**Product**
A benchtop urine chemistry analyzer: a technician lays dipped reagent strips in it by hand, and it reads and reports them.

**Who and why**
- Reagent-strip suppliers place these analyzers in hospital and clinic laboratories, which then buy strips for years.
- The laboratories want batches read without watching, and quick daily cleaning.

**Goals**
- 3,000 a year, at a factory cost of at most €600
- At least 450 strips an hour
- Every pad read twice, 30 to 40 s apart, as the reagents develop at different speeds
- Lamp and sensor drift corrected without the user
- At least 80 used strips held before emptying
- Everything that urine touches comes out without tools for washing
- A colour touchscreen that works with wet gloves and tilts by at least 25°
- Printed results
- A life of 500,000 strips

**Must fit**
- Strips 108 x 5 x 0.4 mm, 1 mm thick over a wet pad; ten pads within 80 mm of the tip
- Thermal paper 57.5 mm wide, on 50 mm rolls
- Mains of 100 to 240 V, 50 W
- Serial, parallel, Ethernet, keyboard and memory card connections

**Limits**
- At most 360 mm wide, 400 mm deep and 380 mm high, at any screen angle
- At most 8 kg, so that one person can carry it
- Hand loads: 25 N square to the screen near its top, 50 N down on the loading area, 30 N sideways on any moving part within reach there
- Room light, splashes of urine, daily wiping
- Electrical safety to IEC 61010-1

**Maker**
An instrument maker that moulds plastics and works sheet metal. Its moulds can take three side cores at most. Assembly is by hand, with drivers and setting gauges.

The designer's answer:

X runs right along the strip path, Y to the rear, Z up from the bench.

## What the strips dictate

450 strips an hour leave 8 s for each. Two readings 30 s apart would limit a tray that holds one strip to 3600 / 30 = 120 an hour, so several strips must travel at once. I plan a 7 s cycle, or 514 an hour. For a wet strip that sticks to its rails I allow 2 N of drag.

## Moving wet strips

1. **A walking table, not a belt.** A belt would have to be slackened and tensioned again at each wash. Here the strips lie on fixed rails, and nine pairs of pegs rise through two slots in the deck, push them one pitch and sink. The pitch is 12 mm. The table orbits with a throw of 7 mm, so the pegs have up to 14 mm of sideways travel, and they rise 5.5 mm over the rails. They still carry a strip a whole pitch when they hang up to 2.1 mm low; the fits use about 0.9 mm of that.

2. **One motor for both table shafts.** The shafts stand 72 mm apart, with one pinion between their wheels that drives and phases both. Two motors would cost more and could fall out of step.

3. **A crank for the push bar.** The bar sweeps each strip 73 mm from the loading area to the first pegs. A screw or belt would put a drive in the wet bay; a crank keeps its gears and bearings further back, behind a smooth shaft and a slide arm. The radius is 38.5 mm and the swing 71° each way: 2 x 38.5 x sin 71° = 72.8 mm. A 50 mm crank would swing less, but would push about 36 mm off the shaft. The 27.5 mm hub would then wedge at a friction of 0.37, close to dry acetal. With 38.5 mm the limit is 0.54.

4. **The cycle fits with overlap.** Push bar 2 x 142° / 130°/s = 2.2 s; table 360° / 180°/s = 2.0 s; scan 2 x 100 mm / 80 mm/s = 2.5 s. In sequence that is 6.7 s, which leaves only 0.3 s for ramps. So the bar sweeps during the scan: 2.0 + 2.5 = 4.5 s, with 2.5 s left for ramps.

## Reading the same pad twice

5. **Two heads on one carriage.** They stand 60 mm, or five steps, apart: 5 x 7 = 35 s. A single head would need a fourth drive to cross between the two places. The carriage scans 100 mm along the strips. At home both heads stand over white bars level with the pads, which gives the drift correction.

6. **One lamp and four filtered photodiodes in each head.** The lamp shines straight down and the detector looks in at 45°. Black polycarbonate halves form a light trap between them. The underside runs 8.5 mm over the pads.

7. **Guides that are set, not made exact.** The folds of the read frame can't hold the heads level. The guides' front ends therefore sit in a floating plate, which is set with a gauge and then clamped. The frame's 9 mm hole lets the main guide move 1.5 mm up or down, so a frame may be out by no more than that.

## What each drive must give

All three motors are the same 42 mm stepper, run at 1 A for 0.2 N m.

- **Push bar:** 2 N x 38.5 mm = 0.08 N m, about 0.13 with the greased hub's friction. Through 5:1 gears 0.55 N m is rated.
- **Table:** an estimated 0.2 N m with friction, against 0.55. A stall at the peak of 0.9 N m presses with 0.9 / 0.007 = 129 N, so the driver reports it and the processor stops the table.
- **Carriage:** about 0.1 kg moves. The belt gives 0.13 N m / 6.4 mm = 20 N. A full step is 40 mm / 200 = 0.2 mm.

Sintered bushes carry the three crank shafts. At these speeds ball bearings would add cost for nothing.

## Keeping urine from the electronics

8. **A steel bulkhead divides wet from dry.** The pusher and table motors, supply and main board stand behind it. The preamplifier, the strip detector and the optical switches have to work in front. Floor, bulkhead and read frame are 2 mm folded steel. A cast frame would be stiffer, but its tool and machining don't suit €600 at 3,000 a year. The chassis also gets an earth wire of its own.

9. **The wet parts slide out.** The platform runs in grooves on two arms and is held by detents. A flag shows the processor that it is home. Kerbs keep urine on the deck, and the table's rim catches drips through the slots.

10. **Waste falls into a drawer.** A 50° chute drops strips into a thin liner of about 155 cm³. A hundred strips fill 100 x 108 x 5 x 1 mm = 54 cm³ if stacked, which leaves room for a loose heap.

## Screen and printer above the path

11. **Stacked, not side by side.** A 182 mm display next to the 290 mm body would take 472 mm. Above the path, the display and the 100 mm printer cover need 282 mm together.

12. **A resistive touch panel on a friction hinge.** It answers to wet gloves. The 0.8 N m hinge slips at 0.8 / 0.074 = 11 N near the top of the screen. A harder push swings the display to a stop on its steel neck, and a stay leads the load to the floor.

## Cables

The carriage's flat cable rolls between two faces 22 mm apart, clamped at both ends, so neither socket is pulled. The display's lead unplugs inside the neck shroud.

## Making

- **Covers:** moulded PC-ABS V0, for a mains instrument. The upper housing's three screw holes use all three side cores.
- **Large sheets:** punched and folded, with drawn M3 collars in place of nuts.
- **Small brackets:** mostly laser-cut, which needs no tool.
- **Moving table, push bar, slide arm and gear wheels:** moulded acetal; the slide arm's bore is reamed. The eccentrics are turned.
- **Loaded mouldings:** PA6-GF30. The slotted plate's eyes are milled.
- **Shafts and guides:** 303 stainless, turned and centreless ground.
- **Bought:** steppers, bushes, belt, lamps, detectors, screen, hinge, printer, supply, inlet and fan.

## Assembly and service

1. Build the bulkhead with bearings, motors, neck, wheels, table drive and pusher.
2. Screw the platform arms, bulkhead, stay and read frame to the floor.
3. Add the reader, push its guides through, set the guide plate and fit the belt and cable.
4. Fit the supply, main board and rear panel.
5. Lower the chassis into the base and the housing over it; add printer, shroud and display.
6. Slide in the table, platform, push bar and drawer. The user removes them in the reverse order.

## Check against the brief

- **Rate:** met by the planned motion, 514 an hour.
- **Two readings:** met, 35 s apart. The scan reaches 90 mm from the tip.
- **Drift correction:** white bars provided; accuracy to be tested.
- **Waste:** 100 strips fill about a third of the liner; to be tested with a loose heap. At full pace they take only 12 minutes, and strips are counted, not sensed.
- **Washing without tools:** met for table, platform, hold-down, push bar and drawer; missed for the slide arm, its shaft and the platform arms, which splashes can reach and which are wiped in place. Before release these three must come out by hand too, and still bear the hand loads; the model still lacks this change. Three things have to be worked out: a catch for the shaft in place of its two clips, which holds it endwise against up to 30 N, and each end crosswise against 30 N x 118 mm / 104 mm = 34 N, when a hand pushes the bar's tip sideways; a way for the slide arm out of the bracket's slot and off the crank pin; and a hand fastening for the platform arms, whose screws sit 36 mm deep, that brings the platform back to the height for which the guides were set. Washing takes the grease off the shaft, so the push bar must also be tested on a dry one.
- **Screen:** tilt met, 30°; use with wet gloves to be tested.
- **Printing, paper and connections:** provided.
- **Room light, splashes and wiping:** not shown. Light can enter from the bay and under the nose, and the first head stands only 25 mm inside the bay's edge. Its readings must be compared in darkness and bright room light; if they differ, the hood needs a baffle there. Splashes and daily wiping are to be tested on the closed analyzer.
- **Size:** met, 322 x 357 mm, and 337 mm high at the steepest tilt, within 360 x 400 x 380 mm.
- **Mass:** met, 7.2 kg of at most 8 kg.
- **Power:** the supply takes 100 to 240 V. 24 V x 1.7 A = 41 W after the supply, which must be 82% efficient to stay within 50 W; to be tested at the inlet.
- **Hand loads:** to be tested. The pusher shaft sees about 130 MPa, the stay 110, the push bar 31 and the neck 10; the loading area should sink about 0.3 mm.
- **Life:** to be tested. The flat cable is meant for ten million strokes, and one million are needed.
- **IEC 61010-1:** to be tested.
- **Cost:** not costed; parts, moulds and assembly must be priced against the €600 before release. Folded steel, plain bushes and one motor type serve it.

Trade-offs that I accept: the drives run open loop from home switches, and each guide plate is set by hand. The dry pusher shaft stays open: it would take much of the torque in reserve, and if the bar stalls in its test, the slide arm needs a self-lubricating acetal.

design.py (build123d, millimetres) builds the pieces and their assembly, and ends with product, the parts list, where each made piece names the folder of its shop programs. Its other words: bodies: what moves as one, the first standing still; joins: how the copies of a body hold; joints: a tree, each at 0 in the pose drawn; holds_by: the pair that keeps a setting, or hand, or load; stops: copies that meet at the end of a range; loops: pins that close a linkage; couples: gears, screws, belts and cables; springs: their two ends; cables: drawn only; order: each copy with the way it comes from, and how far; show: about six seconds of the product at work; comes_out: pulls right out; along: threaded on before the wire is fixed; yearly: how many are made in a year; spec: the ratings, loads, sizes and flows of such a product; drives: what moves each axis; tools: tool points with their payload. Part 1 of 4:

FILE: design.py
"""Benchtop urine chemistry analyzer: a push bar, a walking table and a two-head reflectance reader under a moulded housing."""
import functools
import math

from build123d import *


# Covers. X runs along the strip path, Y to the rear, Z up from the bench.
WIDTH, DEPTH = 290, 339
MID_X = WIDTH / 2
WALL = 3
DRAFT, RIB_DRAFT, PIN_DRAFT, BASE_DRAFT = 1, 0.6, 0.8, 2
SEAM = 0.4
FOOT_D, FOOT_H = 20, 6
FEET = [(x, y) for x in (30, WIDTH - 30) for y in (30, DEPTH - 30)]
RIM_Z, TOP_Z = 40, 184
FRONT_R, EDGE_R = 14, 3
NOSE_Y, NOSE_Z = -12, 80
WELL_Y = 207  # the hood's curve ends here, at the paper slot
CROWN = [(NOSE_Y, NOSE_Z), (8, 144), (102, TOP_Z), (WELL_Y, TOP_Z)]  # control points of that curve
FLARE, FLARE_Y, FLARE_DROP = 16, (108, 330), 15  # each side swells like a lens
BAY_X, BAY_TOP = (25, 126), 112
CHEEK_Y, FASCIA_LEAN = 101, 32
CHEEK_SCREW = (13, 48)
PRINTER_X = 226
BAND_W, BAND_H, BAND_END, BAND_FLANK = (52, 42), 2.5, 8, 35  # its flanks slope into the hood at this angle
COVER_W, LEDGE = 100, 4
RECESS_W, RECESS_L, RECESS_DEEP, RECESS_RIBS, RECESS_PITCH = 64, 53, 12, 5, 11.5
NOTCH_W, NOTCH_L = 34, 6
SCOOP = 8  # room for a fingertip under the cover's notch
WELL_Z, WELL_END = 146, 326
ROLL_D, ROLL_W, ROLL_Y, TROUGH_Z = 50, 57.5, 293, 124  # 57.5 mm thermal paper
PRINTER_Y, PRINTER_SIZE = 233, (85.8, 45.8, 20)
PRINTER_SCREWS = [(PRINTER_X + x, PRINTER_Y + 19) for x in (-34, 34)]
PRINTER_FLEX = (PRINTER_X, 214)
PORT_X, PORT_TOP = (28, 274), 130  # opening for the rear panel
REAR_SCREWS = [(x, 137) for x in (24, 270)]

# Display. Its own axes: X across, Y up the glass, Z out of the glass.
DISPLAY_X, PIVOT_Y, PIVOT_Z = 81, 173.5, 242
TILT, TILT_RANGE = 48, 15
PIVOT_DOWN, DISPLAY_BACK = 12, -38
DISPLAY_W, DISPLAY_END_W, DISPLAY_WALL = 182, 176, 2.5
DISPLAY_Y, DISPLAY_SPLIT = (-77, 74), -16
FACE_CURVE = [(-76.7, -11), (-70, -1.5), (-52, 4.5), (0, 6), (50, 5), (68, 1.5), (73.8, -3)]
WINDOW, WINDOW_BEVEL, LIP_Z = (117, 88), 28, 1  # the bevel in degrees to the glass
TOUCH, LCD = (132, 100, 1.4), (144, 104, 9)  # 5.7 inch module
GASKET_INNER, GASKET_OUTER, GASKET_T = (117.5, 88.5), (124.5, 95.5), 1.5
LCD_Z = -TOUCH[2] - LCD[2]
LCD_SCREWS = [(x, y) for x in (-78, 78) for y in (-36, 36)]
BACK_SCREWS = [(x, y) for x in (-72, 72) for y in (-61, 60)]
HINGE_L, HINGE_LEAF, HINGE_BARREL, HINGE_PITCH = 40, 5, 11, 25  # torque hinge 40 x 40
HINGE_HOLES, HINGE_NUT_Z = (-HINGE_PITCH / 2, HINGE_PITCH / 2), DISPLAY_BACK + 3
DISPLAY_CABLE = (26, -4)  # the lead's hole, close to the hinge's axis
ROUND_LEAD, P_CLIP_T, P_CLIP_W, P_CLIP_REACH = 3, 0.8, 6, 8  # ten AWG 30; its clips' strap, and from screw to lead
P_CLIP_AXIS = P_CLIP_T + ROUND_LEAD / 2
DISPLAY_CLIP, DISPLAY_CLIP_Z = (DISPLAY_CABLE[0] + P_CLIP_REACH, 12), DISPLAY_BACK + 10
NECK_WAY, COUPLING_Z, COUPLING = 104, 197, (14, 16, 4.6)  # the lead climbs the neck to a coupling between two clips
NECK_CLIPS = [(NECK_WAY - P_CLIP_REACH, z) for z in (140, 213)]
NECK_W, NECK_FLANGE, NECK_FOOT = 68, 18, 88
SHROUD_W, SHROUD_Y, SHROUD_TOP, PLINTH_Z = 80, (159, 203), 226, 187
SHROUD_SCREWS = [(DISPLAY_X + x, 195) for x in (-26, 26)]

PLATE, SHEET = 2, 1.5  # bent at an inner radius of one thickness
COLLAR, CLINCH_D = 1.3, 4.2  # drawn collar tapped M3; shank of an M3 clinch standoff or nut
CLINCH_NUTS = {3: (CLINCH_D, 6.3, 1.5), 4: (5.4, 7.9, 2)}  # shank, body, height
M3, CLEAR, PILOT, BOSS = 3, 3.4, 2.4, 6.4  # pilot and boss for 2.9 tapping screws
FLOOR_Z = 14
FLOOR_TOP = FLOOR_Z + PLATE
FLOOR_X, FLOOR_Y, FLOOR_RIBS = (7, 283), (8, 328), (62, 158, 220, 314)
BASE_SCREWS = [(x, y) for x in (52, WIDTH - 52) for y in (140, 208)] + [(52, 20), (264, 46)]
BULKHEAD_Y, BULKHEAD_X, BULKHEAD_TOP, BULKHEAD_STEP = 164, (8, 278), 124, 255
BULKHEAD_BACK = BULKHEAD_Y + PLATE
NECK_OPENING = (BULKHEAD_BACK - 3, BULKHEAD_BACK + NECK_FLANGE + 1.5)
BULKHEAD_SCREWS = [(x, 175) for x in (14, 125, 244)]
STAY_X, STAY_HEAD, STAY_FOOT = 120, (130, 110), (130, 209)
GROMMETS, GROMMET_D = [(26, 104), (264, 36), (226, 108)], 12
PANEL_Y, PANEL_X, PANEL_TOP = 332.5, (14, 278), 143
PANEL_SCREWS = [(x, 323) for x in (112, 186, 262)]
INLET_AT, FAN_AT, FAN_PITCH = (48, 80), (112, 97), 50
EARTH_STUDS, FLOOR_STUD = [(44, 112), (56, 122), (165, 30)], (165, 303)  # on the panel, one each for inlet, supply and chassis; on the chassis
LUG_T, LOCK_WASHER = 0.8, (4.1, 7.6, 0.9)  # DIN 127 B, M4, pressed flat
SUPPLY_AT, SUPPLY_SIZE, SUPPLY_HOLES = (62, 268), (82, 99, 30), (62, 74)
SUPPLY_SCREWS = [(SUPPLY_AT[0] + i * SUPPLY_HOLES[0] / 2, SUPPLY_AT[1] + j * SUPPLY_HOLES[1] / 2) for i in (-1, 1) for j in (-1, 1)]
VENT_AT, VENT_SLOT, VENT_PITCH, VENT_COUNT = (198, 270), (4, 40), 9, 13

# Strip path
RAIL_Z, DECK_Z, DECK = 62, 59, 2.5  # top of the rails, top and thickness of the deck
DECK_UNDER = DECK_Z - DECK
STRIP, TIP_Y = (5, 108, 0.4), 116  # ten-pad reagent strip, without its pads
PAD_Z = RAIL_Z + 1  # top of a wet pad, and of the white bars
# A peg carries a strip a whole pitch as long as its tip hangs less than 2.1 low; the fits of the table's drive let it drop 0.9
PITCH, THROW, LIFT, PEGS, FIRST_PEG = 12, 7, 5.5, 9, 117
PEG_ROWS, PEG_SIZE, PEG_H, PEG_GUSSET = (32, 96), (2.4, 6), 13.5, (5, 10)
PEG_SLOT = (-3.7, 4.8)  # about each row: the pegs clear a platform that stands up to 1.8 short of home
LAST_PEG = FIRST_PEG + (PEGS - 1) * PITCH
STATIONS = [FIRST_PEG + 10 + k * PITCH for k in range(PEGS - 1)]
HEADS = (STATIONS[2], STATIONS[7])
PLATFORM_X, PLATFORM_Y = (26, 278.1), (-4, TIP_Y + 2.8)
RAILS, BACK_WALL_Z = (24, 38, 64, 90, 114), 65.5
KERB, PLATFORM_GRIP = (1.8, 1), ((44, 72), -18)  # width and height; span and front edge
PLATFORM_RESTS, PLATFORM_REST_H = [(PLATFORM_X[0] + 1.1, y) for y in (26, 90)], 25  # carry the loading end
DROP_X, CHUTE_L, CHUTE_SLOPE = (LAST_PEG + THROW - 1, 251), 6, 50
WHITE_Y, WHITE_BAR = 126, (5, 10, 3)
HOLD_X, HOLD_Z, HOLD_T = (127, 228), 68.2, 2
HOLD_PIN, HOLD_TAB_X, HOLD_BARB = (177, 2.5), 192, 0.8
RUNNERS = [(12, 1.6, 0.7), (RAILS[0], 1.6, 0.7), (TIP_Y - 0.7, 1.3, 1.5)]  # place, thickness, height over the rails: two on the handle, one clear of the first pad
ARMS, ARM_W, ARM_WEB, ARM_Y, ARM_TOP = (88, 264), 22, 16, (-10, 133), 55
ARM_SCREWS, ARM_RIDGE_Y = (22, 106), 124
# The detents meet the ridge 1.5 short of home and are over its crest 0.8 short; their ramps then pull the platform in, and neither has a flat to rest on
RIDGE_H, DETENT_GRIP, DETENT_RAMP, DETENT_PAST = 0.7, 0.5, 35, 0.8
GROOVE_PLAY, GROOVE_FLOOR = (0.25, 0.6), ARM_TOP - 3.4  # the left arm, beside the grip, locates the platform
BIN_X, BIN_Y, BIN_Z, BIN_WALL = (180, 254.5), (0.3, 122), (FOOT_H + WALL, 31.5), 2  # a drawer
BIN_PULL = (40, 12)
TABLE_X, TABLE_Y, TABLE_RIM = (FIRST_PEG - PEG_GUSSET[0] - 3, LAST_PEG + 1.6), (24, 108), (1.2, 1.5)
HOOKS, HOOK_L = (49, 83), 14
TABLE_MID = (FIRST_PEG + LAST_PEG) / 2
TABLE_TOP = RAIL_Z + LIFT - 2 * THROW - PEG_H  # the table rests at its lowest
CARRIER_TOP, CARRIER_W, LATCH_Y = TABLE_TOP - DECK, 62, 122
CARRIER_T, CARRIER_EDGE, CARRIER_RIB = 2, 1.5, 1.8  # its plate, the edges that the table's hooks run on, its ribs
CARRIER_RIBS = (161.5, 170.5)  # both pass left of the waste drawer
TABLE_REST, REST_H = (CARRIER_RIBS[0], 54), 14  # takes a hand's weight off the carrier

# Gear drives, 5 to 1
MODULE, PINION_TEETH, WHEEL_TEETH, BACKLASH = 0.8, 15, 75, 0.24
CENTRES = MODULE * (PINION_TEETH + WHEEL_TEETH) / 2
AXLE_Z, TABLE_MOTOR_X, CRANK_X = 48, 180, 77
TABLE_AXLES = (TABLE_MOTOR_X - CENTRES, TABLE_MOTOR_X + CENTRES)
AXLES = (CRANK_X, *TABLE_AXLES)
PUSHER_MOTOR_ANGLE = 190
PUSHER_MOTOR = (CRANK_X + CENTRES * math.cos(math.radians(PUSHER_MOTOR_ANGLE)), AXLE_Z + CENTRES * math.sin(math.radians(PUSHER_MOTOR_ANGLE)))
MOTOR_SIDE, MOTOR_L, MOTOR_PITCH, MOTOR_PILOT, MOTOR_SHAFT = 42.3, 34, 31, 22, (5, 24)  # NEMA 17
MOTOR_HOLES = [(i * MOTOR_PITCH / 2, j * MOTOR_PITCH / 2) for i in (-1, 1) for j in (-1, 1)]
SHAFT_D, SHAFT_FLAT, GROOVE_D, GROOVE_W = 5.97, 2.2, 5, 0.8  # e7 in 6 mm bushes; DIN 6799 size 5
HUB_BORE, HUB_FLAT = SHAFT_D - 0.05, SHAFT_FLAT - 0.02  # wheels, crank and eccentrics are pressed on
DOWEL, DRIVE_R, DRIVE_SEAT = (4, 16), 15, 5.5  # ISO 2338; one in each wheel takes the torque straight to its crank or eccentric
DOWEL_PRESS, DOWEL_SLIP = DOWEL[0] - 0.04, DOWEL[0] + 0.05
BUSH = (6, 10, 6, 14, 2)  # bore, seat, length, flange, flange thickness
SEAT_D, SEAT_L = BUSH[1] - 0.08, BUSH[2] - BUSH[4] + 0.3
HOUSING_L, HOUSING_SPIGOT, HOUSING_EARS = 20, 2.5, 12
WHEEL_BACK, WHEEL_HUB, WHEEL_FACE = 161.3, 7.5, 6.5
WHEEL_FRONT = WHEEL_BACK - WHEEL_HUB
CRANK_FRONT = 135.5
CRANK_L = WHEEL_FRONT - CRANK_FRONT
EYE_D, EYE_SLOTS, SLOTTED_Y, END_PLAY = 26, (0, 1.2), 138, 0.15  # the eyes run between the eccentrics' flanges and the wheels' faces
EYE_BACK, EYE_WALL, LEAD_IN, SLOTTED_WEB = WHEEL_FRONT - END_PLAY, 2.7, 0.4, (SLOTTED_Y, SLOTTED_Y + 2)
ECCENTRIC_D, ECCENTRIC_FLANGE_D, ECCENTRIC_L = EYE_D - 0.08, 31, WHEEL_FRONT - SLOTTED_Y + END_PLAY
# The carrier's seat is moulded square to its top, and two pins set its height and roll: together the pegs stray 0.5, of the 1.2 that is to spare
EYE_Z, CARRIER_FLANGE = AXLE_Z - THROW, (39, 2.5, 27)  # width, thickness, height
CARRIER_SCREWS = [(TABLE_MOTOR_X + x, EYE_Z + z) for z in (-10, 10) for x in (-14, 14)]
CARRIER_PINS, PIN_HOLE = [(TABLE_MOTOR_X + x, EYE_Z) for x in (-17, 17)], 3

# Pusher
ROD_Y, ROD_Z = 128, 63
CRANK_R, SWING = 38.5, 71  # a short crank keeps its pin within 24.5 of the shaft
STROKE = 2 * CRANK_R * math.sin(math.radians(SWING))
SLIDER_X, SLIDER_HUB = CRANK_X + STROKE / 2, (-10, 17.5)  # the hub runs on behind the hood's flank
STOP_Z, STOP_Y, STOP_T = 56.5, 134, 2  # the floor of the slide arm's slot: the crank pin's hard stop, 3 degrees past each end of the swing
SLIDER_BORE = 6.02  # reamed; the shaft has a thin film of PTFE grease, for a friction of 0.1, and the hub would wedge only from 0.54
SOCKET_Z, SOCKET_L, SOCKET_WALL, SOCKET_PLAY, CATCH_Y = 77, 18, 2.4, 0.1, ROD_Y - 6
BAR_T, BAR_PEG, BAR_FLANGE, BAR_FRONT = 3, (11, 12), 2.4, 6
BAR_KEY, BAR_CHAMFER, FORK_L, BAR_TOOTH = 1.4, 1, 26, 2.4
BRACKET_X, BRACKET_Z, BRACKET_Y = (28, 133.5), 108, 117
NECK_SCREWS, BRACKET_SCREWS = ([(DISPLAY_X + x, z) for x in (-24, 24)] for z in (99, 118))

# Reader
SCAN, HEAD_Z, HEAD_HALF, HEAD_EARS = 100, 71.5, 6, [(-9.5, 26), (9.5, 26)]
GUIDES, GUIDE_Z = (248, 187.5), 94
FRAME_X, FRAME_FRONT, FRAME_Z = (240, 281), 11, 76
FRAME_TOP = FRAME_Z + PLATE
FRAME_SIDE_SCREWS = [(y, 26) for y in (30, 145)]
FRAME_TOP_SCREW = (269, 175)
# The guides' front ends sit in a plate that floats on two screws. It is set with a gauge, so that the heads run level with the platform and along the strips, and then clamped
GUIDE_PLATE_Y, GUIDE_PLATE_H, GUIDE_PLATE_LAND = FRAME_FRONT - SHEET, 14, 7.5
GUIDE_PLATE_SCREWS, GUIDE_PLATE_SLOT = [(x, GUIDE_Z) for x in (210, 234)], (7.4, 4.8)
LARGE_WASHER = (3.2, 9, 0.8)  # ISO 7093, M3
BELT_X, IDLER_Y, BELT_CENTRES, BELT_W, BELT_PITCH, PULLEY_TEETH = 264, 22.5, 180, 6, 2, 20
PULLEY_R = PULLEY_TEETH * BELT_PITCH / (2 * math.pi)
READ_MOTOR = (BELT_X, IDLER_Y + BELT_CENTRES)
IDLER_SCREWS, IDLER_FRONT = [(BELT_X, y) for y in (36, 56)], FRAME_FRONT + PLATE + 2
TENSION_Z, TENSION_SPRING, TENSION_SLEEVE = 85, 8, 5
CARRIAGE_BOSS, BUSH_KEEPER = (-6, 28), (GUIDES[0], GUIDE_Z + 9)
PREAMP_Y, PREAMP_SCREWS = 15, [(x, 109) for x in (146, 236)]

# The reader's flat cable. It is clamped to a tongue on the carriage and to the roof of a fixed guide, and rolls between the two without sliding
FLEX_X, FLAT_LEAD, LOOP_R = 196, 0.3, 11  # high-flex cable, for ten million strokes from a radius of 10
TONGUE_Y, TONGUE_Z, TONGUE_SCREWS = PREAMP_Y + 4, 130, [(x, 97.5) for x in (173, HEADS[1])]
FLEX_CLAMP, FLEX_CLAMP_PITCH, FLEX_PAD = (28, 8, 3.4), 20, (12, 8, 1.1)  # the pad as it is squeezed, from 1.6
MOVING_CLAMP_Y, CLAMP_LAND = TONGUE_Y + 10, 5.5  # and the sheet round each of the clamps' screws
LOOP_Y = WHITE_Y + MOVING_CLAMP_Y + FLEX_CLAMP[1] / 2 + 2  # where the loop leaves tongue and roof at home; it rolls half the scan forward
FIXED_CLAMP_Y = LOOP_Y - SCAN / 2 - FLEX_CLAMP[1] / 2 - 2
ROOF_Y, ROOF_Z, LEDGE_Y, LEDGE_Z = (FIXED_CLAMP_Y - CLAMP_LAND, 182), TONGUE_Z + 2 * LOOP_R, (194, 216), TONGUE_Z + 5
GUIDE_WALL_X, GUIDE_SCREWS = 175, [(x, 113) for x in (150, 164)]
FLEX_CLIPS = [(ROOF_Y[1] - 8, ROOF_Z + SHEET), (sum(LEDGE_Y) / 2, LEDGE_Z + SHEET)]

# Slotted optical switches
SENSOR_PITCH, SENSOR_FLANGE = 19, 3.1
PUSHER_SENSOR = (CRANK_X - STROKE / 2, 94.5)
FLAG_T, FLAG_PAST = 1.4, 0.8  # the platform's flag cuts the beam only once the detents are over their ridge
TABLE_SENSOR, READ_SENSOR, PLATFORM_SENSOR = (TABLE_MOTOR_X, SLOTTED_Y + FLAG_T / 2), (230, 88), (257, 110)

# Circuit boards; sockets are in each board's own axes
BOARD_T, STANDOFF_H = 1.6, 30
MAIN_AT, MAIN_SIZE = (116, 232), (162, 100)
MAIN_Z = FLOOR_TOP + STANDOFF_H
MAIN_HOLES = [(x, y) for x in (5, 81, 157) for y in (5, 72)]
PORTS = {"parallel": (34, 6.3, (42, 11.5)), "serial": (81, 6.3, (20, 11.5)), "ethernet": (108, 7, (17, 15)), "keyboard": (128, 6.5, (14, 14)), "card": (147, 1.2, (16, 8))}  # place, height, cut-out
JACK_PITCH = {"parallel": 47, "serial": 25}  # D-sub 25 and 9
PORT_PEGS = {"parallel": (47, 9.1), "serial": (25, 9.1), "ethernet": (11.4, 10.6)}  # pitch, and distance from the rear edge
MAIN_SOCKETS = {"pusher motor": (19, 6), "table motor": (40, 6), "read motor": (61, 6), "display": (98, 6), "detector": (117, 6), "pusher home": (129, 6), "read home": (141, 6),
                "carriage": (80, 17), "printer": (110, 18), "power": (7, 44), "fan": (7, 60), "table home": (156, 20), "platform": (156, 34)}
PREAMP_AT, PREAMP_SIZE = (140, 103), (101, 25)
PREAMP_SOCKETS = {"lamp 1": (5.5, 19.5), "flex": (FLEX_X - PREAMP_AT[0], 20), "lamp 2": (96, 19.5)}
CANS, CAN, CAN_T, CAN_NOTCH = [(x, 12.5) for x in (23.5, 78.5)], (25, 20, 5), 0.2, 3.8  # one over each head's socket and amplifiers
DETECTOR_AT, DETECTOR_SIZE, DETECTOR_Z = (44, 110), (72, 17), BRACKET_Z + 6
DETECTOR_HOLES, DETECTOR_SOCKET = [(x, 12.5) for x in (18, 56)], (5, 8)
DISPLAY_BOARD, DISPLAY_BOARD_Z = (90, 56), LCD_Z - 6
DISPLAY_BOARD_HOLES = [(x, y) for x in (-40, 40) for y in (-23, 23)]
DISPLAY_SOCKETS = {"main": (-26, 22), "lcd": (10, -22), "touch": (-18, -22)}

# Features. Each runs along one axis over a span, and narrows by its draft toward the span's end.
# Outlines are in (x, y) for "z", (x, z) for "y" and (y, z) for "x".
ADD, CUT, KEEP = Mode.ADD, Mode.SUBTRACT, Mode.INTERSECT


def tan(angle):
    return math.tan(math.radians(angle))


def polar(radius, angle, centre=(0, 0)):
    return centre[0] + radius * math.cos(math.radians(angle)), centre[1] + radius * math.sin(math.radians(angle))


def about(middle, size):
    return middle - size / 2, middle + size / 2


def grown(span, by):
    return span[0] - by, span[1] + by


def plane(axis, at):
    return {"x": Plane.YZ.offset(at), "y": Plane.XZ.offset(-at), "z": Plane.XY.offset(at)}[axis]


def raised(axis, span, outline, draft=0, mode=ADD):
    solids = [extrude(face, abs(span[1] - span[0]), dir=(0, 0, 1), mode=Mode.PRIVATE).solid() for face in outline.faces()]
    if draft:
        solids = [solid.draft(solid.faces().filter_by(Plane.XY, reverse=True), Plane.XY, draft) for solid in solids]
    if (span[1] < span[0]) != (axis == "y"):
        solids = [solid.mirror(Plane.XY) for solid in solids]
    add([plane(axis, span[0]).location * solid for solid in solids], mode=mode)


def pads(axis, span, centres, size, radius=0, draft=0, mode=ADD):
    with BuildSketch() as outline:
        with Locations(*centres):
            RectangleRounded(*size, radius) if radius else Rectangle(*size)
    raised(axis, span, outline.sketch, draft, mode)


def pad(axis, span, across, up, radius=0, draft=0, mode=ADD):
    pads(axis, span, [(sum(across) / 2, sum(up) / 2)], (abs(across[1] - across[0]), abs(up[1] - up[0])), radius, draft, mode)


def posts(axis, span, centres, d, draft=0, mode=ADD):
    with BuildSketch() as outline:
        with Locations(*centres):
            Circle(d / 2)
    raised(axis, span, outline.sketch, draft, mode)


def holes(axis, span, centres, d, draft=0):
    posts(axis, span, centres, d, draft, CUT)


def pilots(axis, span, centres):
    """Cored holes for 2.9 tapping screws."""
    holes(axis, span, centres, PILOT, PIN_DRAFT)


def prism(axis, span, corners, draft=0, mode=ADD):
    with BuildSketch() as outline:
        Polygon(*corners, align=None)
    raised(axis, span, outline.sketch, draft, mode)


def turned(profile, axis="z", centre=(0, 0), mode=ADD):
    """A profile of (radius, height) revolved about an axis through centre."""
    with BuildSketch(Plane.XZ) as section:
        Polygon(*[(r, -h if axis == "y" else h) for r, h in profile], align=None)
    add(plane(axis, 0).location * Pos(*centre) * revolve(section.sketch, Axis.Z, mode=Mode.PRIVATE), mode=mode)


def bend(axis, span, corner, inward, t):
    """A right-angle bend in sheet of thickness t: its outer corner, and the signs that point inside it."""
    with BuildSketch() as section:
        with Locations((corner[0] + 2 * t * inward[0], corner[1] + 2 * t * inward[1])):
            Circle(2 * t)
            Circle(t, mode=CUT)
        with Locations((corner[0] + t * inward[0], corner[1] + t * inward[1])):
            Rectangle(2 * t, 2 * t, mode=KEEP)
    raised(axis, span, section.sketch)


def collars(axis, faces, centres):
    """Tapped M3 collars, drawn through the sheet from its first face and out of its second."""
    t = faces[1] - faces[0]
    top = faces[1] + math.copysign(COLLAR, t)
    posts(axis, (faces[1], top), centres, M3 + abs(t))
    holes(axis, (faces[0], top), centres, M3)


def sensor_screws(centre, angle):
    return [polar(side * SENSOR_PITCH / 2, angle, centre) for side in (-1, 1)]


def shifted(points, by):
    return [(x + by[0], y + by[1]) for x, y in points]


# Covers


def offset_points(curve, inset, count=13):
    """Points along a curve, moved to its right by inset (a number, or one worked out from the point)."""
    points = []
    for k in range(count):
        at, way = curve @ (k / (count - 1)), curve % (k / (count - 1))
        by = inset(at.X) if callable(inset) else inset
        points.append((at.X + way.Y * by, at.Y - way.X * by))
    return points


def crown_side(inset, band=0):
    """The side view under the hood's curve; band lifts it, less and less toward the nose."""
    curve = Edge.make_bezier(*CROWN)
    points = offset_points(curve, lambda y: inset - band * max(-0.8, 1 - math.exp((BAND_END - y) / 30)))
    lead = [tuple(Vector(points[0]) - (curve % 0) * k)[:2] for k in (66, 44, 22)]
    end = DEPTH + 10
    with BuildSketch() as side:
        with BuildLine():
            Spline(*lead, *points, tangents=[curve % 0, curve % 1])
            Polyline(points[-1], (end, points[-1][1]), (end, lead[0][1]), lead[0])
        make_face()
    return side.sketch


def band_ridge():
    """A ridge along the hood's curve, whose sides are the band's flanks."""
    curve, (rear, front) = Edge.make_bezier(*CROWN), BAND_W
    stations = [(curve @ (k / 12), curve % (k / 12)) for k in range(1, 13)] + [(Vector(WELL_Y + 24, TOP_Z), Vector(1, 0))]
    with BuildPart() as ridge:
        for at, way in stations:
            middle = (front + (rear - front) * (at.X - NOSE_Y) / (WELL_Y - NOSE_Y)) / 2
            flank = [(middle - (up - BAND_H / 2) / tan(BAND_FLANK), up) for up in (-1, BAND_H + 1)]
            with BuildSketch(Plane((PRINTER_X, at.X, at.Y), (1, 0, 0), (0, -way.X, -way.Y))):
                Polygon(*flank, *[(-x, up) for x, up in flank[::-1]], align=None)
        loft()
    return ridge.part


def flares(inset, centre_z, heights):
    """The two lenses that swell from the sides."""
    half = (FLARE_Y[1] - FLARE_Y[0]) / 2
    at_rim = (half ** 2 + FLARE ** 2) / (2 * FLARE)
    with BuildPart() as lenses:
        with Locations((at_rim - FLARE, sum(FLARE_Y) / 2, centre_z)):
            Sphere(math.hypot(at_rim, FLARE_DROP) - inset)
        pad("z", heights, (-2 * FLARE, 8), grown(FLARE_Y, 1.5), mode=KEEP)
        mirror(about=Plane.YZ.offset(MID_X))
    return lenses.part


@functools.cache
def base_body(inset=0):
    with BuildPart() as body:
        with BuildSketch() as plan:
            with Locations((MID_X, DEPTH / 2)):
                Rectangle(WIDTH - 2 * inset, DEPTH - 2 * inset)
            fillet(plan.vertices().group_by(Axis.Y)[0], FRONT_R - inset)
            fillet(plan.vertices().group_by(Axis.Y)[-1], EDGE_R - inset / 3)
        raised("z", (RIM_Z, FOOT_H + inset), plan.sketch, BASE_DRAFT)
        add(flares(inset, RIM_Z + FLARE_DROP, (FOOT_H + inset, RIM_Z)))
    return body.part


def lip_notches():
    """The platform arms and the waste drawer pass the front lip."""
    with BuildPart() as notches:
        pads("z", (RIM_Z, FLOOR_TOP - 0.5), [(x, WALL / 2) for x in ARMS], (ARM_WEB + 2.4, WALL + 4), draft=DRAFT)
        pad("z", (RIM_Z, FLOOR_TOP - 0.5), (BIN_X[1] - 5, ARMS[1]), about(WALL / 2, WALL + 4), draft=DRAFT)
        spread = (RIM_Z - BIN_Z[1]) * tan(BASE_DRAFT)
        pad("z", (RIM_Z, BIN_Z[0]), grown(BIN_X, spread + 0.3), (-2, BIN_Y[1] + spread + 0.05), draft=BASE_DRAFT)
    return notches.part


def make_base():
    with BuildPart() as base:
        add(base_body())
        add(base_body(WALL), mode=CUT)
        posts("z", (FOOT_H + WALL, FLOOR_Z), BASE_SCREWS, 14, 5)
        holes("z", (FOOT_H, FLOOR_Z - 2.5), BASE_SCREWS, 8.6, 5)
        holes("z", (FLOOR_Z, FLOOR_Z - 2.5), BASE_SCREWS, CLEAR)
        pads("z", (FOOT_H + WALL, FLOOR_Z), [(MID_X, y) for y in FLOOR_RIBS], (WIDTH - 40, 1.8), draft=RIB_DRAFT)  # the chassis lies on these ribs
        for side in (-1, 1):  # tongues that locate the housing
            edge = MID_X + side * (MID_X + FLARE - WALL - 0.4)
            pad("z", (FOOT_H + 1, RIM_Z + 4), (edge + side * 0.3, edge - side * 7), about(sum(FLARE_Y) / 2, 2.2), draft=RIB_DRAFT)
            pad("z", (RIM_Z - 14, RIM_Z), about(edge, 3), about(sum(FLARE_Y) / 2, 1.7), draft=RIB_DRAFT)
        pads("z", (FOOT_H + 1, RIM_Z + 4), [(x, DEPTH - WALL - 3) for x in (9, WIDTH - 9)], (2.2, 6), draft=RIB_DRAFT)
        pad("z", (BIN_Z[0], FLOOR_Z), grown(BIN_X, 1.4), (WALL, BIN_Y[1] + 1.3), draft=RIB_DRAFT)  # guides and rear stop of the drawer
        add(lip_notches(), mode=CUT)
        pads("z", (FOOT_H, FOOT_H + WALL), vent_slots(), VENT_SLOT, 1.5, mode=CUT)
    return base.part


def vent_slots():
    return [(VENT_AT[0] + (k - VENT_COUNT // 2) * VENT_PITCH, VENT_AT[1]) for k in range(VENT_COUNT)]


def bay_room(inset):
    """What the loading bay takes out of the housing: cheek and fascia behind it, the hood's flank on its right."""
    knee = (CHEEK_Y + inset + (BAY_TOP - RIM_Z) * tan(DRAFT), BAY_TOP - inset * tan(FASCIA_LEAN / 2))
    with BuildPart() as room:
        prism("x", (-40, MID_X), [(-40, RIM_Z - 1), (CHEEK_Y + inset, RIM_Z - 1), knee, (knee[0] + 90 * tan(FASCIA_LEAN), knee[1] + 90), (-40, knee[1] + 90)])
        flank = BAY_X[1] + inset
        prism("y", (-50, 200), [(flank, RIM_Z - 2), (MID_X + 1, RIM_Z - 2), (MID_X + 1, 220), (flank + 182 * tan(DRAFT), 220)], mode=CUT)
    return room.part


@functools.cache
def housing_body(inset=0):
    """The upper housing as a solid; inset by the wall it is the room inside."""
    with BuildPart() as body:
        pad("z", (RIM_Z, TOP_Z + 10), (inset, WIDTH - inset), (-40, DEPTH - inset), draft=DRAFT)
        raised("x", (-10, WIDTH + 10), crown_side(inset), mode=KEEP)
        add(bay_room(inset), mode=CUT)
        if not inset:
            fillet([e for e in body.edges() if abs(e.center().X - BAY_X[1]) < 4 and e.center().Y < CHEEK_Y - 10 and e.center().Z > RIM_Z + 1], EDGE_R)
            fillet([e for e in body.edges() if e.bounding_box().size.X > 100 and CHEEK_Y + 20 < e.center().Y < SHROUD_Y[0]], 2 * EDGE_R)  # brow over the fascia
            fillet([e for e in body.edges() if abs(e.center().X - MID_X) > MID_X - 4 and e.center().Z > RIM_Z + 1], EDGE_R)
        add(flares(inset, RIM_Z - FLARE_DROP, (RIM_Z, TOP_Z - 20)))
        with BuildPart():  # raised band
            if inset:
                rear, front = (w / 2 + 1 - inset for w in BAND_W)
                prism("z", (NOSE_Z + 10, TOP_Z + 10), [(PRINTER_X - front, NOSE_Y), (PRINTER_X + front, NOSE_Y), (PRINTER_X + rear, WELL_Y + 8), (PRINTER_X - rear, WELL_Y + 8)], DRAFT)
            else:
                add(band_ridge())
            raised("x", (MID_X, WIDTH), crown_side(inset, BAND_H), mode=KEEP)
        pad("z", (TOP_Z - 20, PLINTH_Z - inset), about(DISPLAY_X, SHROUD_W + 0.8 - 2 * inset), grown(SHROUD_Y, 0.4 - inset), 6 - inset, DRAFT)
        # printer well with the trough for the roll
        pad("z", (TOP_Z + 8, WELL_Z - inset), about(PRINTER_X, COVER_W - 2 * LEDGE + 2 * inset), (WELL_Y - inset, WELL_END + inset), 2 + inset, DRAFT, CUT)
        pad("z", (TOP_Z + 8, TOP_Z - WALL - inset), about(PRINTER_X, COVER_W + 2 * SEAM + 2 * inset), (WELL_Y - inset, DEPTH + 10), mode=CUT)
        pad("z", (TOP_Z, TOP_Z - WALL - SCOOP - inset), about(PRINTER_X, NOTCH_W + 2 * inset), (WELL_END - 10, DEPTH + 10), draft=DRAFT, mode=CUT)
        with BuildSketch() as trough:
            with Locations((ROLL_Y, TROUGH_Z + 28)):
                Circle(28 + inset)
        with BuildPart(mode=CUT):
            raised("x", (MID_X, WIDTH), trough.sketch)
            pad("z", (WELL_Z + 1, TROUGH_Z - 5), about(PRINTER_X, ROLL_W + 3 + 2 * inset), about(ROLL_Y, 80), draft=DRAFT, mode=KEEP)
    return body.part


def housing_openings():
    """Open toward the base: under the nose, under the hood's flank, the bay's mouth and the ports."""
    with BuildPart() as gaps:
        prism("x", (-100, WIDTH + 100), [(-90, RIM_Z - 1), (42, RIM_Z - 1), (26, NOSE_Z), (-90, NOSE_Z)])
        pad("z", (RIM_Z - 1, NOSE_Z), (BAY_X[1] - 10, BAY_X[1] + 12), (0, CHEEK_Y + 12), draft=DRAFT)
        pad("z", (RIM_Z - 1, BAY_TOP), (BAY_X[0] - 1, BAY_X[1]), (CHEEK_Y - 6, CHEEK_Y + 12), draft=DRAFT)
        pad("z", (RIM_Z - 1, PORT_TOP), grown(PORT_X, 1), (DEPTH - 12, DEPTH + 8), draft=DRAFT)
    return gaps.part


def make_housing():
    with BuildPart() as housing:
        add(housing_body())
        add(housing_body(WALL), mode=CUT)
        add(housing_openings(), mode=CUT)
        pad("z", (PLINTH_Z, PLINTH_Z - WALL - 1), about(DISPLAY_X, NECK_W + 2), NECK_OPENING, 1, mode=CUT)
        posts("z", (PLINTH_Z - WALL, PLINTH_Z - 9), SHROUD_SCREWS, BOSS, DRAFT)
        pilots("z", (PLINTH_Z, PLINTH_Z - 7.7), SHROUD_SCREWS)
        posts("z", (WELL_Z - WALL, WELL_Z - 9), PRINTER_SCREWS, BOSS, DRAFT)
        pilots("z", (WELL_Z, WELL_Z - 7.7), PRINTER_SCREWS)
        pads("z", (WELL_Z, WELL_Z - WALL), [PRINTER_FLEX], (32, 7), 2, mode=CUT)
        for x, z in REAR_SCREWS:  # pads that seat on the rear panel
            prism("x", about(x, 8), [(PANEL_Y + SHEET + 0.08, z - 5), (DEPTH - WALL - 1, z - 5), (DEPTH - WALL - 1, z + 28), (PANEL_Y + SHEET - 0.25, z + 28)])
        holes("y", (DEPTH, PANEL_Y), REAR_SCREWS, CLEAR)
        holes("y", (CHEEK_Y, CHEEK_Y + WALL + 1), [CHEEK_SCREW], CLEAR)
    return housing.part


def paper_recess(inset):
    """The ramp on which the paper climbs out; inset by the wall it is the ramp's underside."""
    slope, drop = RECESS_DEEP / RECESS_L, inset * math.hypot(1, RECESS_DEEP / RECESS_L)
    with BuildPart() as recess:
        prism("x", (MID_X, WIDTH), [(WELL_Y, TOP_Z - RECESS_DEEP - drop), (WELL_Y + RECESS_L + 20, TOP_Z + 20 * slope - drop), (WELL_Y + RECESS_L + 20, TOP_Z + 9), (WELL_Y, TOP_Z + 9)])
        pad("z", (TOP_Z + 1, TOP_Z - 20), about(PRINTER_X, RECESS_W + 2 * inset), (WELL_Y - 9, DEPTH), draft=3, mode=KEEP)
    return recess.part


def make_printer_cover():
    front, rear = WELL_Y + SEAM, DEPTH - (TOP_Z - RIM_Z) * tan(DRAFT)
    slope = RECESS_DEEP / RECESS_L
    with BuildPart() as cover:
        add(paper_recess(2.5))
        pad("z", (TOP_Z - 1, TOP_Z - 20), (MID_X, WIDTH), (front + 0.3, DEPTH), draft=DRAFT, mode=KEEP)
        pad("z", (TOP_Z - WALL, TOP_Z), about(PRINTER_X, COVER_W), (front, rear))
        chamfer(cover.edges().filter_by(Axis.X).group_by(Axis.Y)[-1].sort_by(Axis.Z)[-1], 1)
        add(paper_recess(0), mode=CUT)
        for k in range(RECESS_RIBS):
            x = PRINTER_X + (k - RECESS_RIBS // 2) * RECESS_PITCH
            low = TOP_Z - RECESS_DEEP
            prism("x", about(x, 1.6), [(WELL_Y + 12, low + 12 * slope - 0.3), (WELL_Y + RECESS_L, TOP_Z - 0.3), (WELL_Y + RECESS_L - 7, TOP_Z), (WELL_Y + 17, low + 17 * slope + 1.6)])
        pad("z", (TOP_Z - 20, TOP_Z - WALL - 1), about(PRINTER_X, RECESS_W - 3), (WELL_Y - 5, WELL_Y + 9), mode=CUT)  # paper slot
        for side in (-1, 1):  # skirts that drop into the well
            pad("z", (TOP_Z - WALL, TOP_Z - WALL - 8), about(PRINTER_X + side * (COVER_W / 2 - LEDGE - 1.4), 1.8), (WELL_Y + 3, WELL_END - 3), draft=RIB_DRAFT)
        pad("z", (TOP_Z - WALL, TOP_Z - WALL - 8), about(PRINTER_X, 60), about(WELL_END - 1.4, 1.8), draft=RIB_DRAFT)
        prism("z", (TOP_Z - WALL, TOP_Z), [(PRINTER_X + side * (NOTCH_W / 2 - inset), y) for side, inset, y in ((-1, 0, rear), (-1, 3, rear - NOTCH_L), (1, 3, rear - NOTCH_L), (1, 0, rear))], mode=CUT)
    return cover.part


def shroud_openings():
    """All above the sloping rim, and the notch through which a driver reaches the hinge and the lead's upper clip."""
    rim = [(y, SHROUD_TOP - 10 + (y - SHROUD_Y[0]) * tan(23)) for y in grown(SHROUD_Y, 25)]
    with BuildPart() as gaps:
        prism("x", about(DISPLAY_X, 2 * SHROUD_W), [*rim, (rim[1][0], 260), (rim[0][0], 260)])
        pad("z", (250, NECK_CLIPS[1][1] - 6), about(DISPLAY_X, HINGE_L + 6), about(SHROUD_Y[1], 14), draft=3)
    return gaps.part


def make_neck_shroud():
    with BuildPart() as shroud:
        pad("z", (SHROUD_TOP + 20, PLINTH_Z), about(DISPLAY_X, SHROUD_W + 1.2), grown(SHROUD_Y, 0.6), 6, RIB_DRAFT)
        pad("z", (SHROUD_TOP + 20, PLINTH_Z + 2.5), about(DISPLAY_X, SHROUD_W - 3.8), grown(SHROUD_Y, -1.9), 3.5, RIB_DRAFT, CUT)
        add(shroud_openings(), mode=CUT)
        pad("z", (PLINTH_Z, PLINTH_Z + 2.5), about(DISPLAY_X, NECK_W + 2), NECK_OPENING, 1, mode=CUT)
        holes("z", (PLINTH_Z, PLINTH_Z + 2.5), SHROUD_SCREWS, CLEAR)
    return shroud.part


def display_plan(inset):
    """The display seen square on: straight top and bottom, bowed sides."""
    low, high = grown(DISPLAY_Y, -inset)
    end, mid = DISPLAY_END_W / 2 - inset, DISPLAY_W / 2 - inset
    with BuildSketch() as plan:
        with BuildLine():
            Line((-end, low), (end, low))
            ThreePointArc((end, low), (mid, (low + high) / 2), (end, high))
            Line((end, high), (-end, high))
            ThreePointArc((-end, high), (-mid, (low + high) / 2), (-end, low))
        make_face()
        fillet(plan.vertices(), 4 - inset)
    return plan.sketch


def window_funnel(inset):
    with BuildPart() as funnel:
        for z, spread in ((LIP_Z + 0.8, 0), (LIP_Z + 8.8, 8 / tan(WINDOW_BEVEL))):
            with BuildSketch(Plane.XY.offset(z - 0.8 * bool(inset))):
                RectangleRounded(WINDOW[0] + 2 * (spread + 1.5 * inset), WINDOW[1] + 2 * (spread + 1.5 * inset), 1 + inset)
        loft(ruled=True)
    return funnel.part


@functools.cache
def bezel_body(inset=0):
    points = offset_points(Edge.make_spline([Vector(p) for p in FACE_CURVE]), inset, 15)
    with BuildPart() as body:
        raised("z", (DISPLAY_SPLIT, 12), display_plan(inset), DRAFT)
        with BuildSketch() as side:
            with BuildLine():
                ends = (points[0][0] - 1.2, DISPLAY_SPLIT + 1.5), (points[-1][0] + 2.5, points[-1][1] - 3)
                Spline(ends[0], *points, ends[1])
                Polyline(ends[1], (ends[1][0], DISPLAY_SPLIT - 5), (ends[0][0], DISPLAY_SPLIT - 5), ends[0])
            make_face()
        raised("x", about(0, DISPLAY_W + 10), side.sketch, mode=KEEP)
        add(window_funnel(inset), mode=CUT)
    return body.part


def make_display_bezel():
    with BuildPart() as bezel:
        with BuildPart(mode=Mode.PRIVATE) as room:
            add(bezel_body(DISPLAY_WALL))
            posts("z", (6, LCD_Z), LCD_SCREWS, BOSS + 0.4, DRAFT, CUT)
            posts("z", (6, DISPLAY_SPLIT), BACK_SCREWS, BOSS + 0.4, RIB_DRAFT, CUT)
            pads("z", (6, LCD_Z + 3), [(x, y * (LCD[1] / 2 + 2.1)) for x in (-45, 45) for y in (-1, 1)], (1.7, 4), draft=RIB_DRAFT, mode=CUT)  # ribs that centre the LCD
            pads("z", (6, LCD_Z + 3), [(x * (LCD[0] / 2 + 2.1), y) for x in (-1, 1) for y in (-18, 18)], (4, 1.7), draft=RIB_DRAFT, mode=CUT)
        add(bezel_body())
        add(room.part, mode=CUT)
        pad("z", (LIP_Z - 1, LIP_Z + 1), about(0, WINDOW[0]), about(0, WINDOW[1]), 1, mode=CUT)
        pilots("z", (LCD_Z, LCD_Z + 9), LCD_SCREWS)
        pilots("z", (DISPLAY_SPLIT, DISPLAY_SPLIT + 9), BACK_SCREWS)
    return bezel.part


@functools.cache
def back_body(inset=0):
    with BuildPart() as body:
        raised("z", (DISPLAY_SPLIT, DISPLAY_BACK + inset), display_plan(inset), 3)
        with BuildSketch() as side:
            Polygon((-92, DISPLAY_SPLIT + 1), (-92, DISPLAY_SPLIT - 1), (-40, DISPLAY_BACK), (40, DISPLAY_BACK), (92, DISPLAY_SPLIT - 1), (92, DISPLAY_SPLIT + 1), align=None)
            fillet(side.vertices().group_by(Axis.Y)[0], 60)
        with BuildSketch() as lifted:
            with Locations((0, inset * 1.04)):
                add(side.sketch)
        raised("x", about(0, DISPLAY_W + 10), lifted.sketch, mode=KEEP)
    return body.part


def hinge_nuts():
    return [(x, HINGE_PITCH / 2 - PIVOT_DOWN) for x in HINGE_HOLES]


def make_display_back():
    with BuildPart() as back:
        with BuildPart(mode=Mode.PRIVATE) as room:
            add(back_body(DISPLAY_WALL))
            posts("z", (DISPLAY_BACK, DISPLAY_SPLIT), BACK_SCREWS, 12, DRAFT, CUT)
            posts("z", (DISPLAY_BACK, DISPLAY_BACK + 10), hinge_nuts(), 12.6, DRAFT, CUT)
            pads("z", (DISPLAY_BACK, DISPLAY_BACK + 10), [(x, 0) for x in HINGE_HOLES], (1.7, 110), draft=RIB_DRAFT, mode=CUT)
            posts("z", (DISPLAY_BACK, DISPLAY_CLIP_Z), [DISPLAY_CLIP], BOSS + 0.2, DRAFT, CUT)
        add(back_body())
        add(room.part, mode=CUT)
        pilots("z", (DISPLAY_CLIP_Z, DISPLAY_BACK + 1.6), [DISPLAY_CLIP])
        holes("z", (DISPLAY_BACK, DISPLAY_SPLIT - 2.5), BACK_SCREWS, 7.6, DRAFT)
        holes("z", (DISPLAY_SPLIT, DISPLAY_SPLIT - 2.5), BACK_SCREWS, CLEAR)
        holes("z", (DISPLAY_BACK, HINGE_NUT_Z), hinge_nuts(), 4.3)
        with BuildSketch() as pockets:  # for M4 nuts
            with Locations(*hinge_nuts()):
                RegularPolygon(3.58, 6, major_radius=False)
        raised("z", (HINGE_NUT_Z, DISPLAY_BACK + 10), pockets.sketch, -DRAFT, CUT)
        pads("z", (DISPLAY_BACK - 1, DISPLAY_BACK + 4), [DISPLAY_CABLE], (10, 16), 3, mode=CUT)
    return back.part


# Sheet steel


def main_standoffs():
    return shifted(MAIN_HOLES, MAIN_AT)


def arm_screws():
    return [(x, y) for x in ARMS for y in ARM_SCREWS]


def make_chassis_floor():
    t, faces = PLATE, (FLOOR_Z, FLOOR_TOP)
    tab_y, tab_x, side_y, guard_x, guard_y = CHEEK_Y + WALL + 0.2, (FLOOR_X[0], 21), (18, 158), 5, (15, 84)
    with BuildPart() as floor:
        pad("z", faces, (FLOOR_X[0], FLOOR_X[1] - 2 * t), FLOOR_Y)
        pad("z", faces, (FLOOR_X[0], FLOOR_X[1] - t), (MAIN_AT[1] - 8, FLOOR_Y[1]))
        pad("z", faces, (0, guard_x + 2 * t), (0, guard_y[1] + 12), mode=CUT)
        bend("y", guard_y, (guard_x, FLOOR_Z), (1, 1), t)
        pad("x", (guard_x, guard_x + t), guard_y, (FLOOR_Z + 2 * t, RIM_Z - 1))  # lines the bay's left wall
        pad("z", faces, (0, tab_x[1] + 5), (tab_y - t, 153), mode=CUT)
        pad("z", faces, (tab_x[1], tab_x[1] + 5), (tab_y - 3.5 * t, tab_y), mode=CUT)
        bend("x", tab_x, (tab_y + t, FLOOR_Z), (-1, 1), t)
        pad("y", (tab_y, tab_y + t), tab_x, (FLOOR_Z + 2 * t, CHEEK_SCREW[1] + 7))
        collars("y", (tab_y, tab_y + t), [CHEEK_SCREW])
        bend("y", side_y, (FLOOR_X[1], FLOOR_Z), (-1, 1), t)
        pad("x", (FLOOR_X[1] - t, FLOOR_X[1]), side_y, (FLOOR_Z + 2 * t, 32))
        holes("x", (FLOOR_X[1] - t, FLOOR_X[1]), FRAME_SIDE_SCREWS, CLEAR)
        collars("z", faces, BASE_SCREWS)
        collars("z", faces[::-1], BULKHEAD_SCREWS + arm_screws() + main_standoffs() + sensor_screws(TABLE_SENSOR, 90) + [TABLE_REST, STAY_FOOT] + PLATFORM_RESTS)
        holes("z", faces, [FLOOR_STUD], 4)
        holes("z", faces, SUPPLY_SCREWS + PANEL_SCREWS, CLEAR)
        pad("z", faces, grown(BIN_X, 0.5), (0, BIN_Y[1] + 0.5), mode=CUT)  # the waste drawer runs on the base
        pads("z", faces, vent_slots(), VENT_SLOT, mode=CUT)
    return floor.part


def drive_motors():
    return [PUSHER_MOTOR, (TABLE_MOTOR_X, AXLE_Z)]


def housing_screws():
    return [(x, AXLE_Z + side * HOUSING_EARS) for x in AXLES for side in (-1, 1)]

def make_bulkhead():
    t, faces = PLATE, (BULKHEAD_Y, BULKHEAD_BACK)
    shelf_x, flange_y = (BULKHEAD_STEP + 5, BULKHEAD_X[1]), (BULKHEAD_Y + 2 * t, BULKHEAD_Y + 16.5)
    with BuildPart() as bulkhead:
        pad("y", faces, BULKHEAD_X, (FLOOR_TOP + 2 * t, FRAME_Z - 2 * t))
        pad("y", faces, (BULKHEAD_X[0], BULKHEAD_STEP), (FRAME_Z - 2 * t, BULKHEAD_TOP))
        bend("x", BULKHEAD_X, (BULKHEAD_Y, FLOOR_TOP), (1, 1), t)
        pad("z", (FLOOR_TOP, FLOOR_TOP + t), BULKHEAD_X, flange_y)
        holes("z", (FLOOR_TOP, FLOOR_TOP + t), BULKHEAD_SCREWS, CLEAR)
        bend("x", shelf_x, (BULKHEAD_Y, FRAME_Z), (1, -1), t)
        pad("z", (FRAME_Z - t, FRAME_Z), shelf_x, flange_y)
        collars("z", (FRAME_Z, FRAME_Z - t), [FRAME_TOP_SCREW])
        holes("y", faces, drive_motors(), MOTOR_PILOT + 0.2)
        holes("y", faces, [(x, AXLE_Z) for x in AXLES], BUSH[3] + 0.2)
        holes("y", faces, [hole for motor in drive_motors() for hole in shifted(MOTOR_HOLES, motor)] + housing_screws() + NECK_SCREWS + BRACKET_SCREWS, CLEAR)
        holes("y", faces, [(x, GUIDE_Z) for x in GUIDES], 6.1)
        holes("y", faces, GROMMETS, GROMMET_D)
        collars("y", faces, sensor_screws(PUSHER_SENSOR, 90) + sensor_screws(READ_SENSOR, 0))
        collars("y", faces[::-1], [STAY_HEAD, *GUIDE_SCREWS])
    return bulkhead.part


def make_bulkhead_stay():
    """Leads a hand's push on the display down to the floor."""
    t, head, foot, flange = PLATE, about(STAY_HEAD[1], 26), about(STAY_FOOT[1], 30), (STAY_X + 2 * PLATE, STAY_X + 16)
    front, low = BULKHEAD_BACK + 2 * t, FLOOR_TOP + 2 * t
    with BuildPart() as stay:
        prism("x", (STAY_X, STAY_X + t), [(front, head[1]), (front, head[0]), (front + 5, head[0]), (foot[0], low + 5), (foot[0], low), (foot[1], low), (foot[1], low + 5), (front + 12, head[1])])
        bend("z", head, (STAY_X, BULKHEAD_BACK), (1, 1), t)
        pad("y", (BULKHEAD_BACK, BULKHEAD_BACK + t), flange, head)
        bend("y", foot, (STAY_X, FLOOR_TOP), (1, 1), t)
        pad("z", (FLOOR_TOP, FLOOR_TOP + t), flange, foot)
        holes("y", (BULKHEAD_BACK, BULKHEAD_BACK + t), [STAY_HEAD], CLEAR)
        holes("z", (FLOOR_TOP, FLOOR_TOP + t), [STAY_FOOT], CLEAR)
    return stay.part


def make_read_frame():
    t, faces = PLATE, (FRAME_Z, FRAME_TOP)
    deck_x, side_y, front = (FRAME_X[0], FRAME_X[1] - 2 * t), (20, BULKHEAD_Y - 7), (FRAME_FRONT, FRAME_FRONT + t)
    with BuildPart() as frame:
        pad("z", faces, deck_x, (FRAME_FRONT + 2 * t, side_y[1]))
        pad("z", faces, (BULKHEAD_STEP + 1, deck_x[1]), (side_y[1], READ_MOTOR[1]))
        pads("z", faces, [READ_MOTOR], (42, 42))
        bend("y", side_y, (FRAME_X[1], FRAME_TOP), (-1, -1), t)
        pad("x", (FRAME_X[1] - t, FRAME_X[1]), side_y, (FLOOR_TOP + 3, FRAME_TOP - 2 * t))
        collars("x", (FRAME_X[1], FRAME_X[1] - t), FRAME_SIDE_SCREWS)
        bend("x", deck_x, (FRAME_FRONT, FRAME_Z), (1, 1), t)
        pad("y", front, deck_x, (FRAME_Z + 2 * t, GUIDE_Z + 7))
        pad("y", front, (GUIDE_PLATE_SCREWS[0][0] - GUIDE_PLATE_LAND, deck_x[0]), about(GUIDE_Z, GUIDE_PLATE_H))
        collars("y", front, GUIDE_PLATE_SCREWS)
        holes("y", front, [(GUIDES[0], GUIDE_Z)], 9)  # the main guide passes freely
        holes("y", front, [(BELT_X, TENSION_Z)], TENSION_SLEEVE + 0.4)
        holes("z", faces, [READ_MOTOR], MOTOR_PILOT + 0.2)
        holes("z", faces, shifted(MOTOR_HOLES, READ_MOTOR) + [FRAME_TOP_SCREW], CLEAR)
        holes("z", faces, [(BELT_X, IDLER_Y + 0.5)], 9)
        collars("z", faces[::-1], IDLER_SCREWS)
        collars("z", faces, sensor_screws(PLATFORM_SENSOR, 0))
    return frame.part


def make_guide_plate():
    faces = (GUIDE_PLATE_Y, FRAME_FRONT)
    with BuildPart() as plate:
        pad("y", faces, grown(sorted(GUIDES), GUIDE_PLATE_LAND), about(GUIDE_Z, GUIDE_PLATE_H), 2)
        holes("y", faces, [(x, GUIDE_Z) for x in GUIDES], 6.1)
        with BuildSketch() as slots:
            with Locations(*GUIDE_PLATE_SCREWS):
                SlotOverall(*GUIDE_PLATE_SLOT, 90)
        raised("y", faces, slots.sketch, mode=CUT)
    return plate.part


def fan_screws():
    return [(FAN_AT[0] + i * FAN_PITCH / 2, FAN_AT[1] + j * FAN_PITCH / 2) for i in (-1, 1) for j in (-1, 1)]


def make_rear_panel():
    t, faces, foot_x = SHEET, (PANEL_Y, PANEL_Y + SHEET), (106, 268)
    with BuildPart() as panel:
        pad("y", faces, PANEL_X, (FLOOR_TOP + 2 * t, PANEL_TOP))
        bend("x", foot_x, (faces[1], FLOOR_TOP), (-1, 1), t)
        pad("z", (FLOOR_TOP, FLOOR_TOP + t), foot_x, (PANEL_Y - 15, faces[1] - 2 * t))
        collars("z", (FLOOR_TOP, FLOOR_TOP + t), PANEL_SCREWS)
        collars("y", faces[::-1], REAR_SCREWS)
        pads("y", faces, [INLET_AT], (27.5, 47.5), mode=CUT)  # IEC C14 inlet with switch and fuse
        holes("y", faces, EARTH_STUDS, 4)
        holes("y", faces, fan_screws(), 5)
        grille = [(6.6 * (i + j % 2 / 2), 5.7 * j) for i in range(-5, 5) for j in range(-4, 5)]
        holes("y", faces, shifted([p for p in grille if 11 < math.hypot(*p) < 27], FAN_AT), 4.4)
        for name, (x, height, size) in PORTS.items():
            centre = (MAIN_AT[0] + x, MAIN_Z + BOARD_T + height)
            pads("y", faces, [centre], size, mode=CUT)
            if name in JACK_PITCH:
                pads("y", faces, [centre], (JACK_PITCH[name] + 6, 6), mode=CUT)
    return panel.part


def detector_standoffs():
    return shifted(DETECTOR_HOLES, DETECTOR_AT)


def make_pusher_bracket():
    t, faces, cheek_y = SHEET, (BRACKET_Z, BRACKET_Z + SHEET), (ROD_Y - 7, ROD_Y + 23)
    root, tip = faces[1] - 2 * t, ROD_Z - 6.5
    top_x, rear = grown(BRACKET_X, -2 * t), (BULKHEAD_Y - t, BULKHEAD_Y)
    flange_x = (GROMMETS[0][0] + 9, STAY_HEAD[0] - 7)
    with BuildPart() as bracket:
        pad("z", faces, top_x, (BRACKET_Y, BULKHEAD_Y - 2 * t))
        for x, way in zip(BRACKET_X, (1, -1)):
            bend("y", cheek_y, (x, faces[1]), (way, -1), t)
            prism("x", (x, x + way * t), [(cheek_y[0], root), (cheek_y[0], tip), (ROD_Y + 6.4, tip), (ROD_Y + 6.4, ROD_Z + 9), (cheek_y[1], root - 8), (cheek_y[1], root)])
        holes("x", BRACKET_X, [(ROD_Y, ROD_Z)], 6.1)
        bend("x", flange_x, (BULKHEAD_Y, BRACKET_Z), (-1, 1), t)
        pad("y", rear, flange_x, (BRACKET_Z + 2 * t, BULKHEAD_TOP))
        holes("y", rear, BRACKET_SCREWS, CLEAR)
        pad("z", faces, about(CRANK_X, STROKE + 13), (ROD_Y - 0.1, ROD_Y + 2.75), mode=CUT)  # keeps the slide arm upright; the bar's weight leans it on the front edge
        holes("z", faces, detector_standoffs(), CLINCH_D)
    return bracket.part


def neck_top(y, tilt):
    """Height at y of the display's back when it stands at that tilt: the neck's edges are its stops."""
    return PIVOT_Z + HINGE_BARREL / 2 / math.cos(math.radians(tilt)) + (y - PIVOT_Y) * tan(tilt)


def neck_hinge_holes():
    return [(DISPLAY_X + x, PIVOT_Z - HINGE_PITCH / 2) for x in HINGE_HOLES]


def make_display_neck():
    t, sides, faces = PLATE, about(DISPLAY_X, NECK_W), (BULKHEAD_BACK, BULKHEAD_BACK + PLATE)
    heights, root, tip = (NECK_FOOT, neck_top(BULKHEAD_BACK, TILT + TILT_RANGE)), BULKHEAD_BACK + 2 * t, BULKHEAD_BACK + NECK_FLANGE
    with BuildPart() as neck:
        pad("y", faces, grown(sides, -2 * t), heights)
        for x, way in zip(sides, (1, -1)):
            bend("z", heights, (x, BULKHEAD_BACK), (way, 1), t)
            ear = [(y, neck_top(y, TILT - TILT_RANGE)) for y in (tip, root + 3)]
            prism("x", (x, x + way * t), [(root, NECK_FOOT), (tip, NECK_FOOT), *ear, (root + 3, heights[1]), (root, heights[1])])
        holes("y", faces, NECK_SCREWS + BRACKET_SCREWS + NECK_CLIPS, CLINCH_D)
        holes("y", faces, neck_hinge_holes(), CLINCH_NUTS[4][0])
    return neck.part


def make_cable_tongue():
    """It rides on the carriage, whose axes it has; the flat cable's loop rolls off it."""
    t, leg, faces, wide = SHEET, (TONGUE_Y, TONGUE_Y + SHEET), (TONGUE_Z - SHEET, TONGUE_Z), about(FLEX_X, FLEX_CLAMP_PITCH + 2 * CLAMP_LAND)
    (left, screw_z), (right, _) = TONGUE_SCREWS
    with BuildPart() as tongue:
        pad("y", leg, (left - 6, right + 6), (screw_z - 5, screw_z + 13))
        pad("y", leg, about(GUIDES[1], 13), (screw_z - 5, GUIDE_Z + 6), mode=CUT)  # the second guide passes here
        pad("y", leg, wide, (screw_z + 13, TONGUE_Z - 2 * t))
        bend("x", wide, (TONGUE_Y, TONGUE_Z), (1, -1), t)
        pad("z", faces, wide, (TONGUE_Y + 2 * t, MOVING_CLAMP_Y + CLAMP_LAND))
        pad("z", faces, about(FLEX_X, 16), (MOVING_CLAMP_Y, LOOP_Y - WHITE_Y + SCAN / 2 + 3))
        holes("y", leg, TONGUE_SCREWS, CLEAR)
        collars("z", faces[::-1], clamp_screws(MOVING_CLAMP_Y))
    return tongue.part


def clamp_screws(y):
    return [(FLEX_X + side * FLEX_CLAMP_PITCH / 2, y) for side in (-1, 1)]
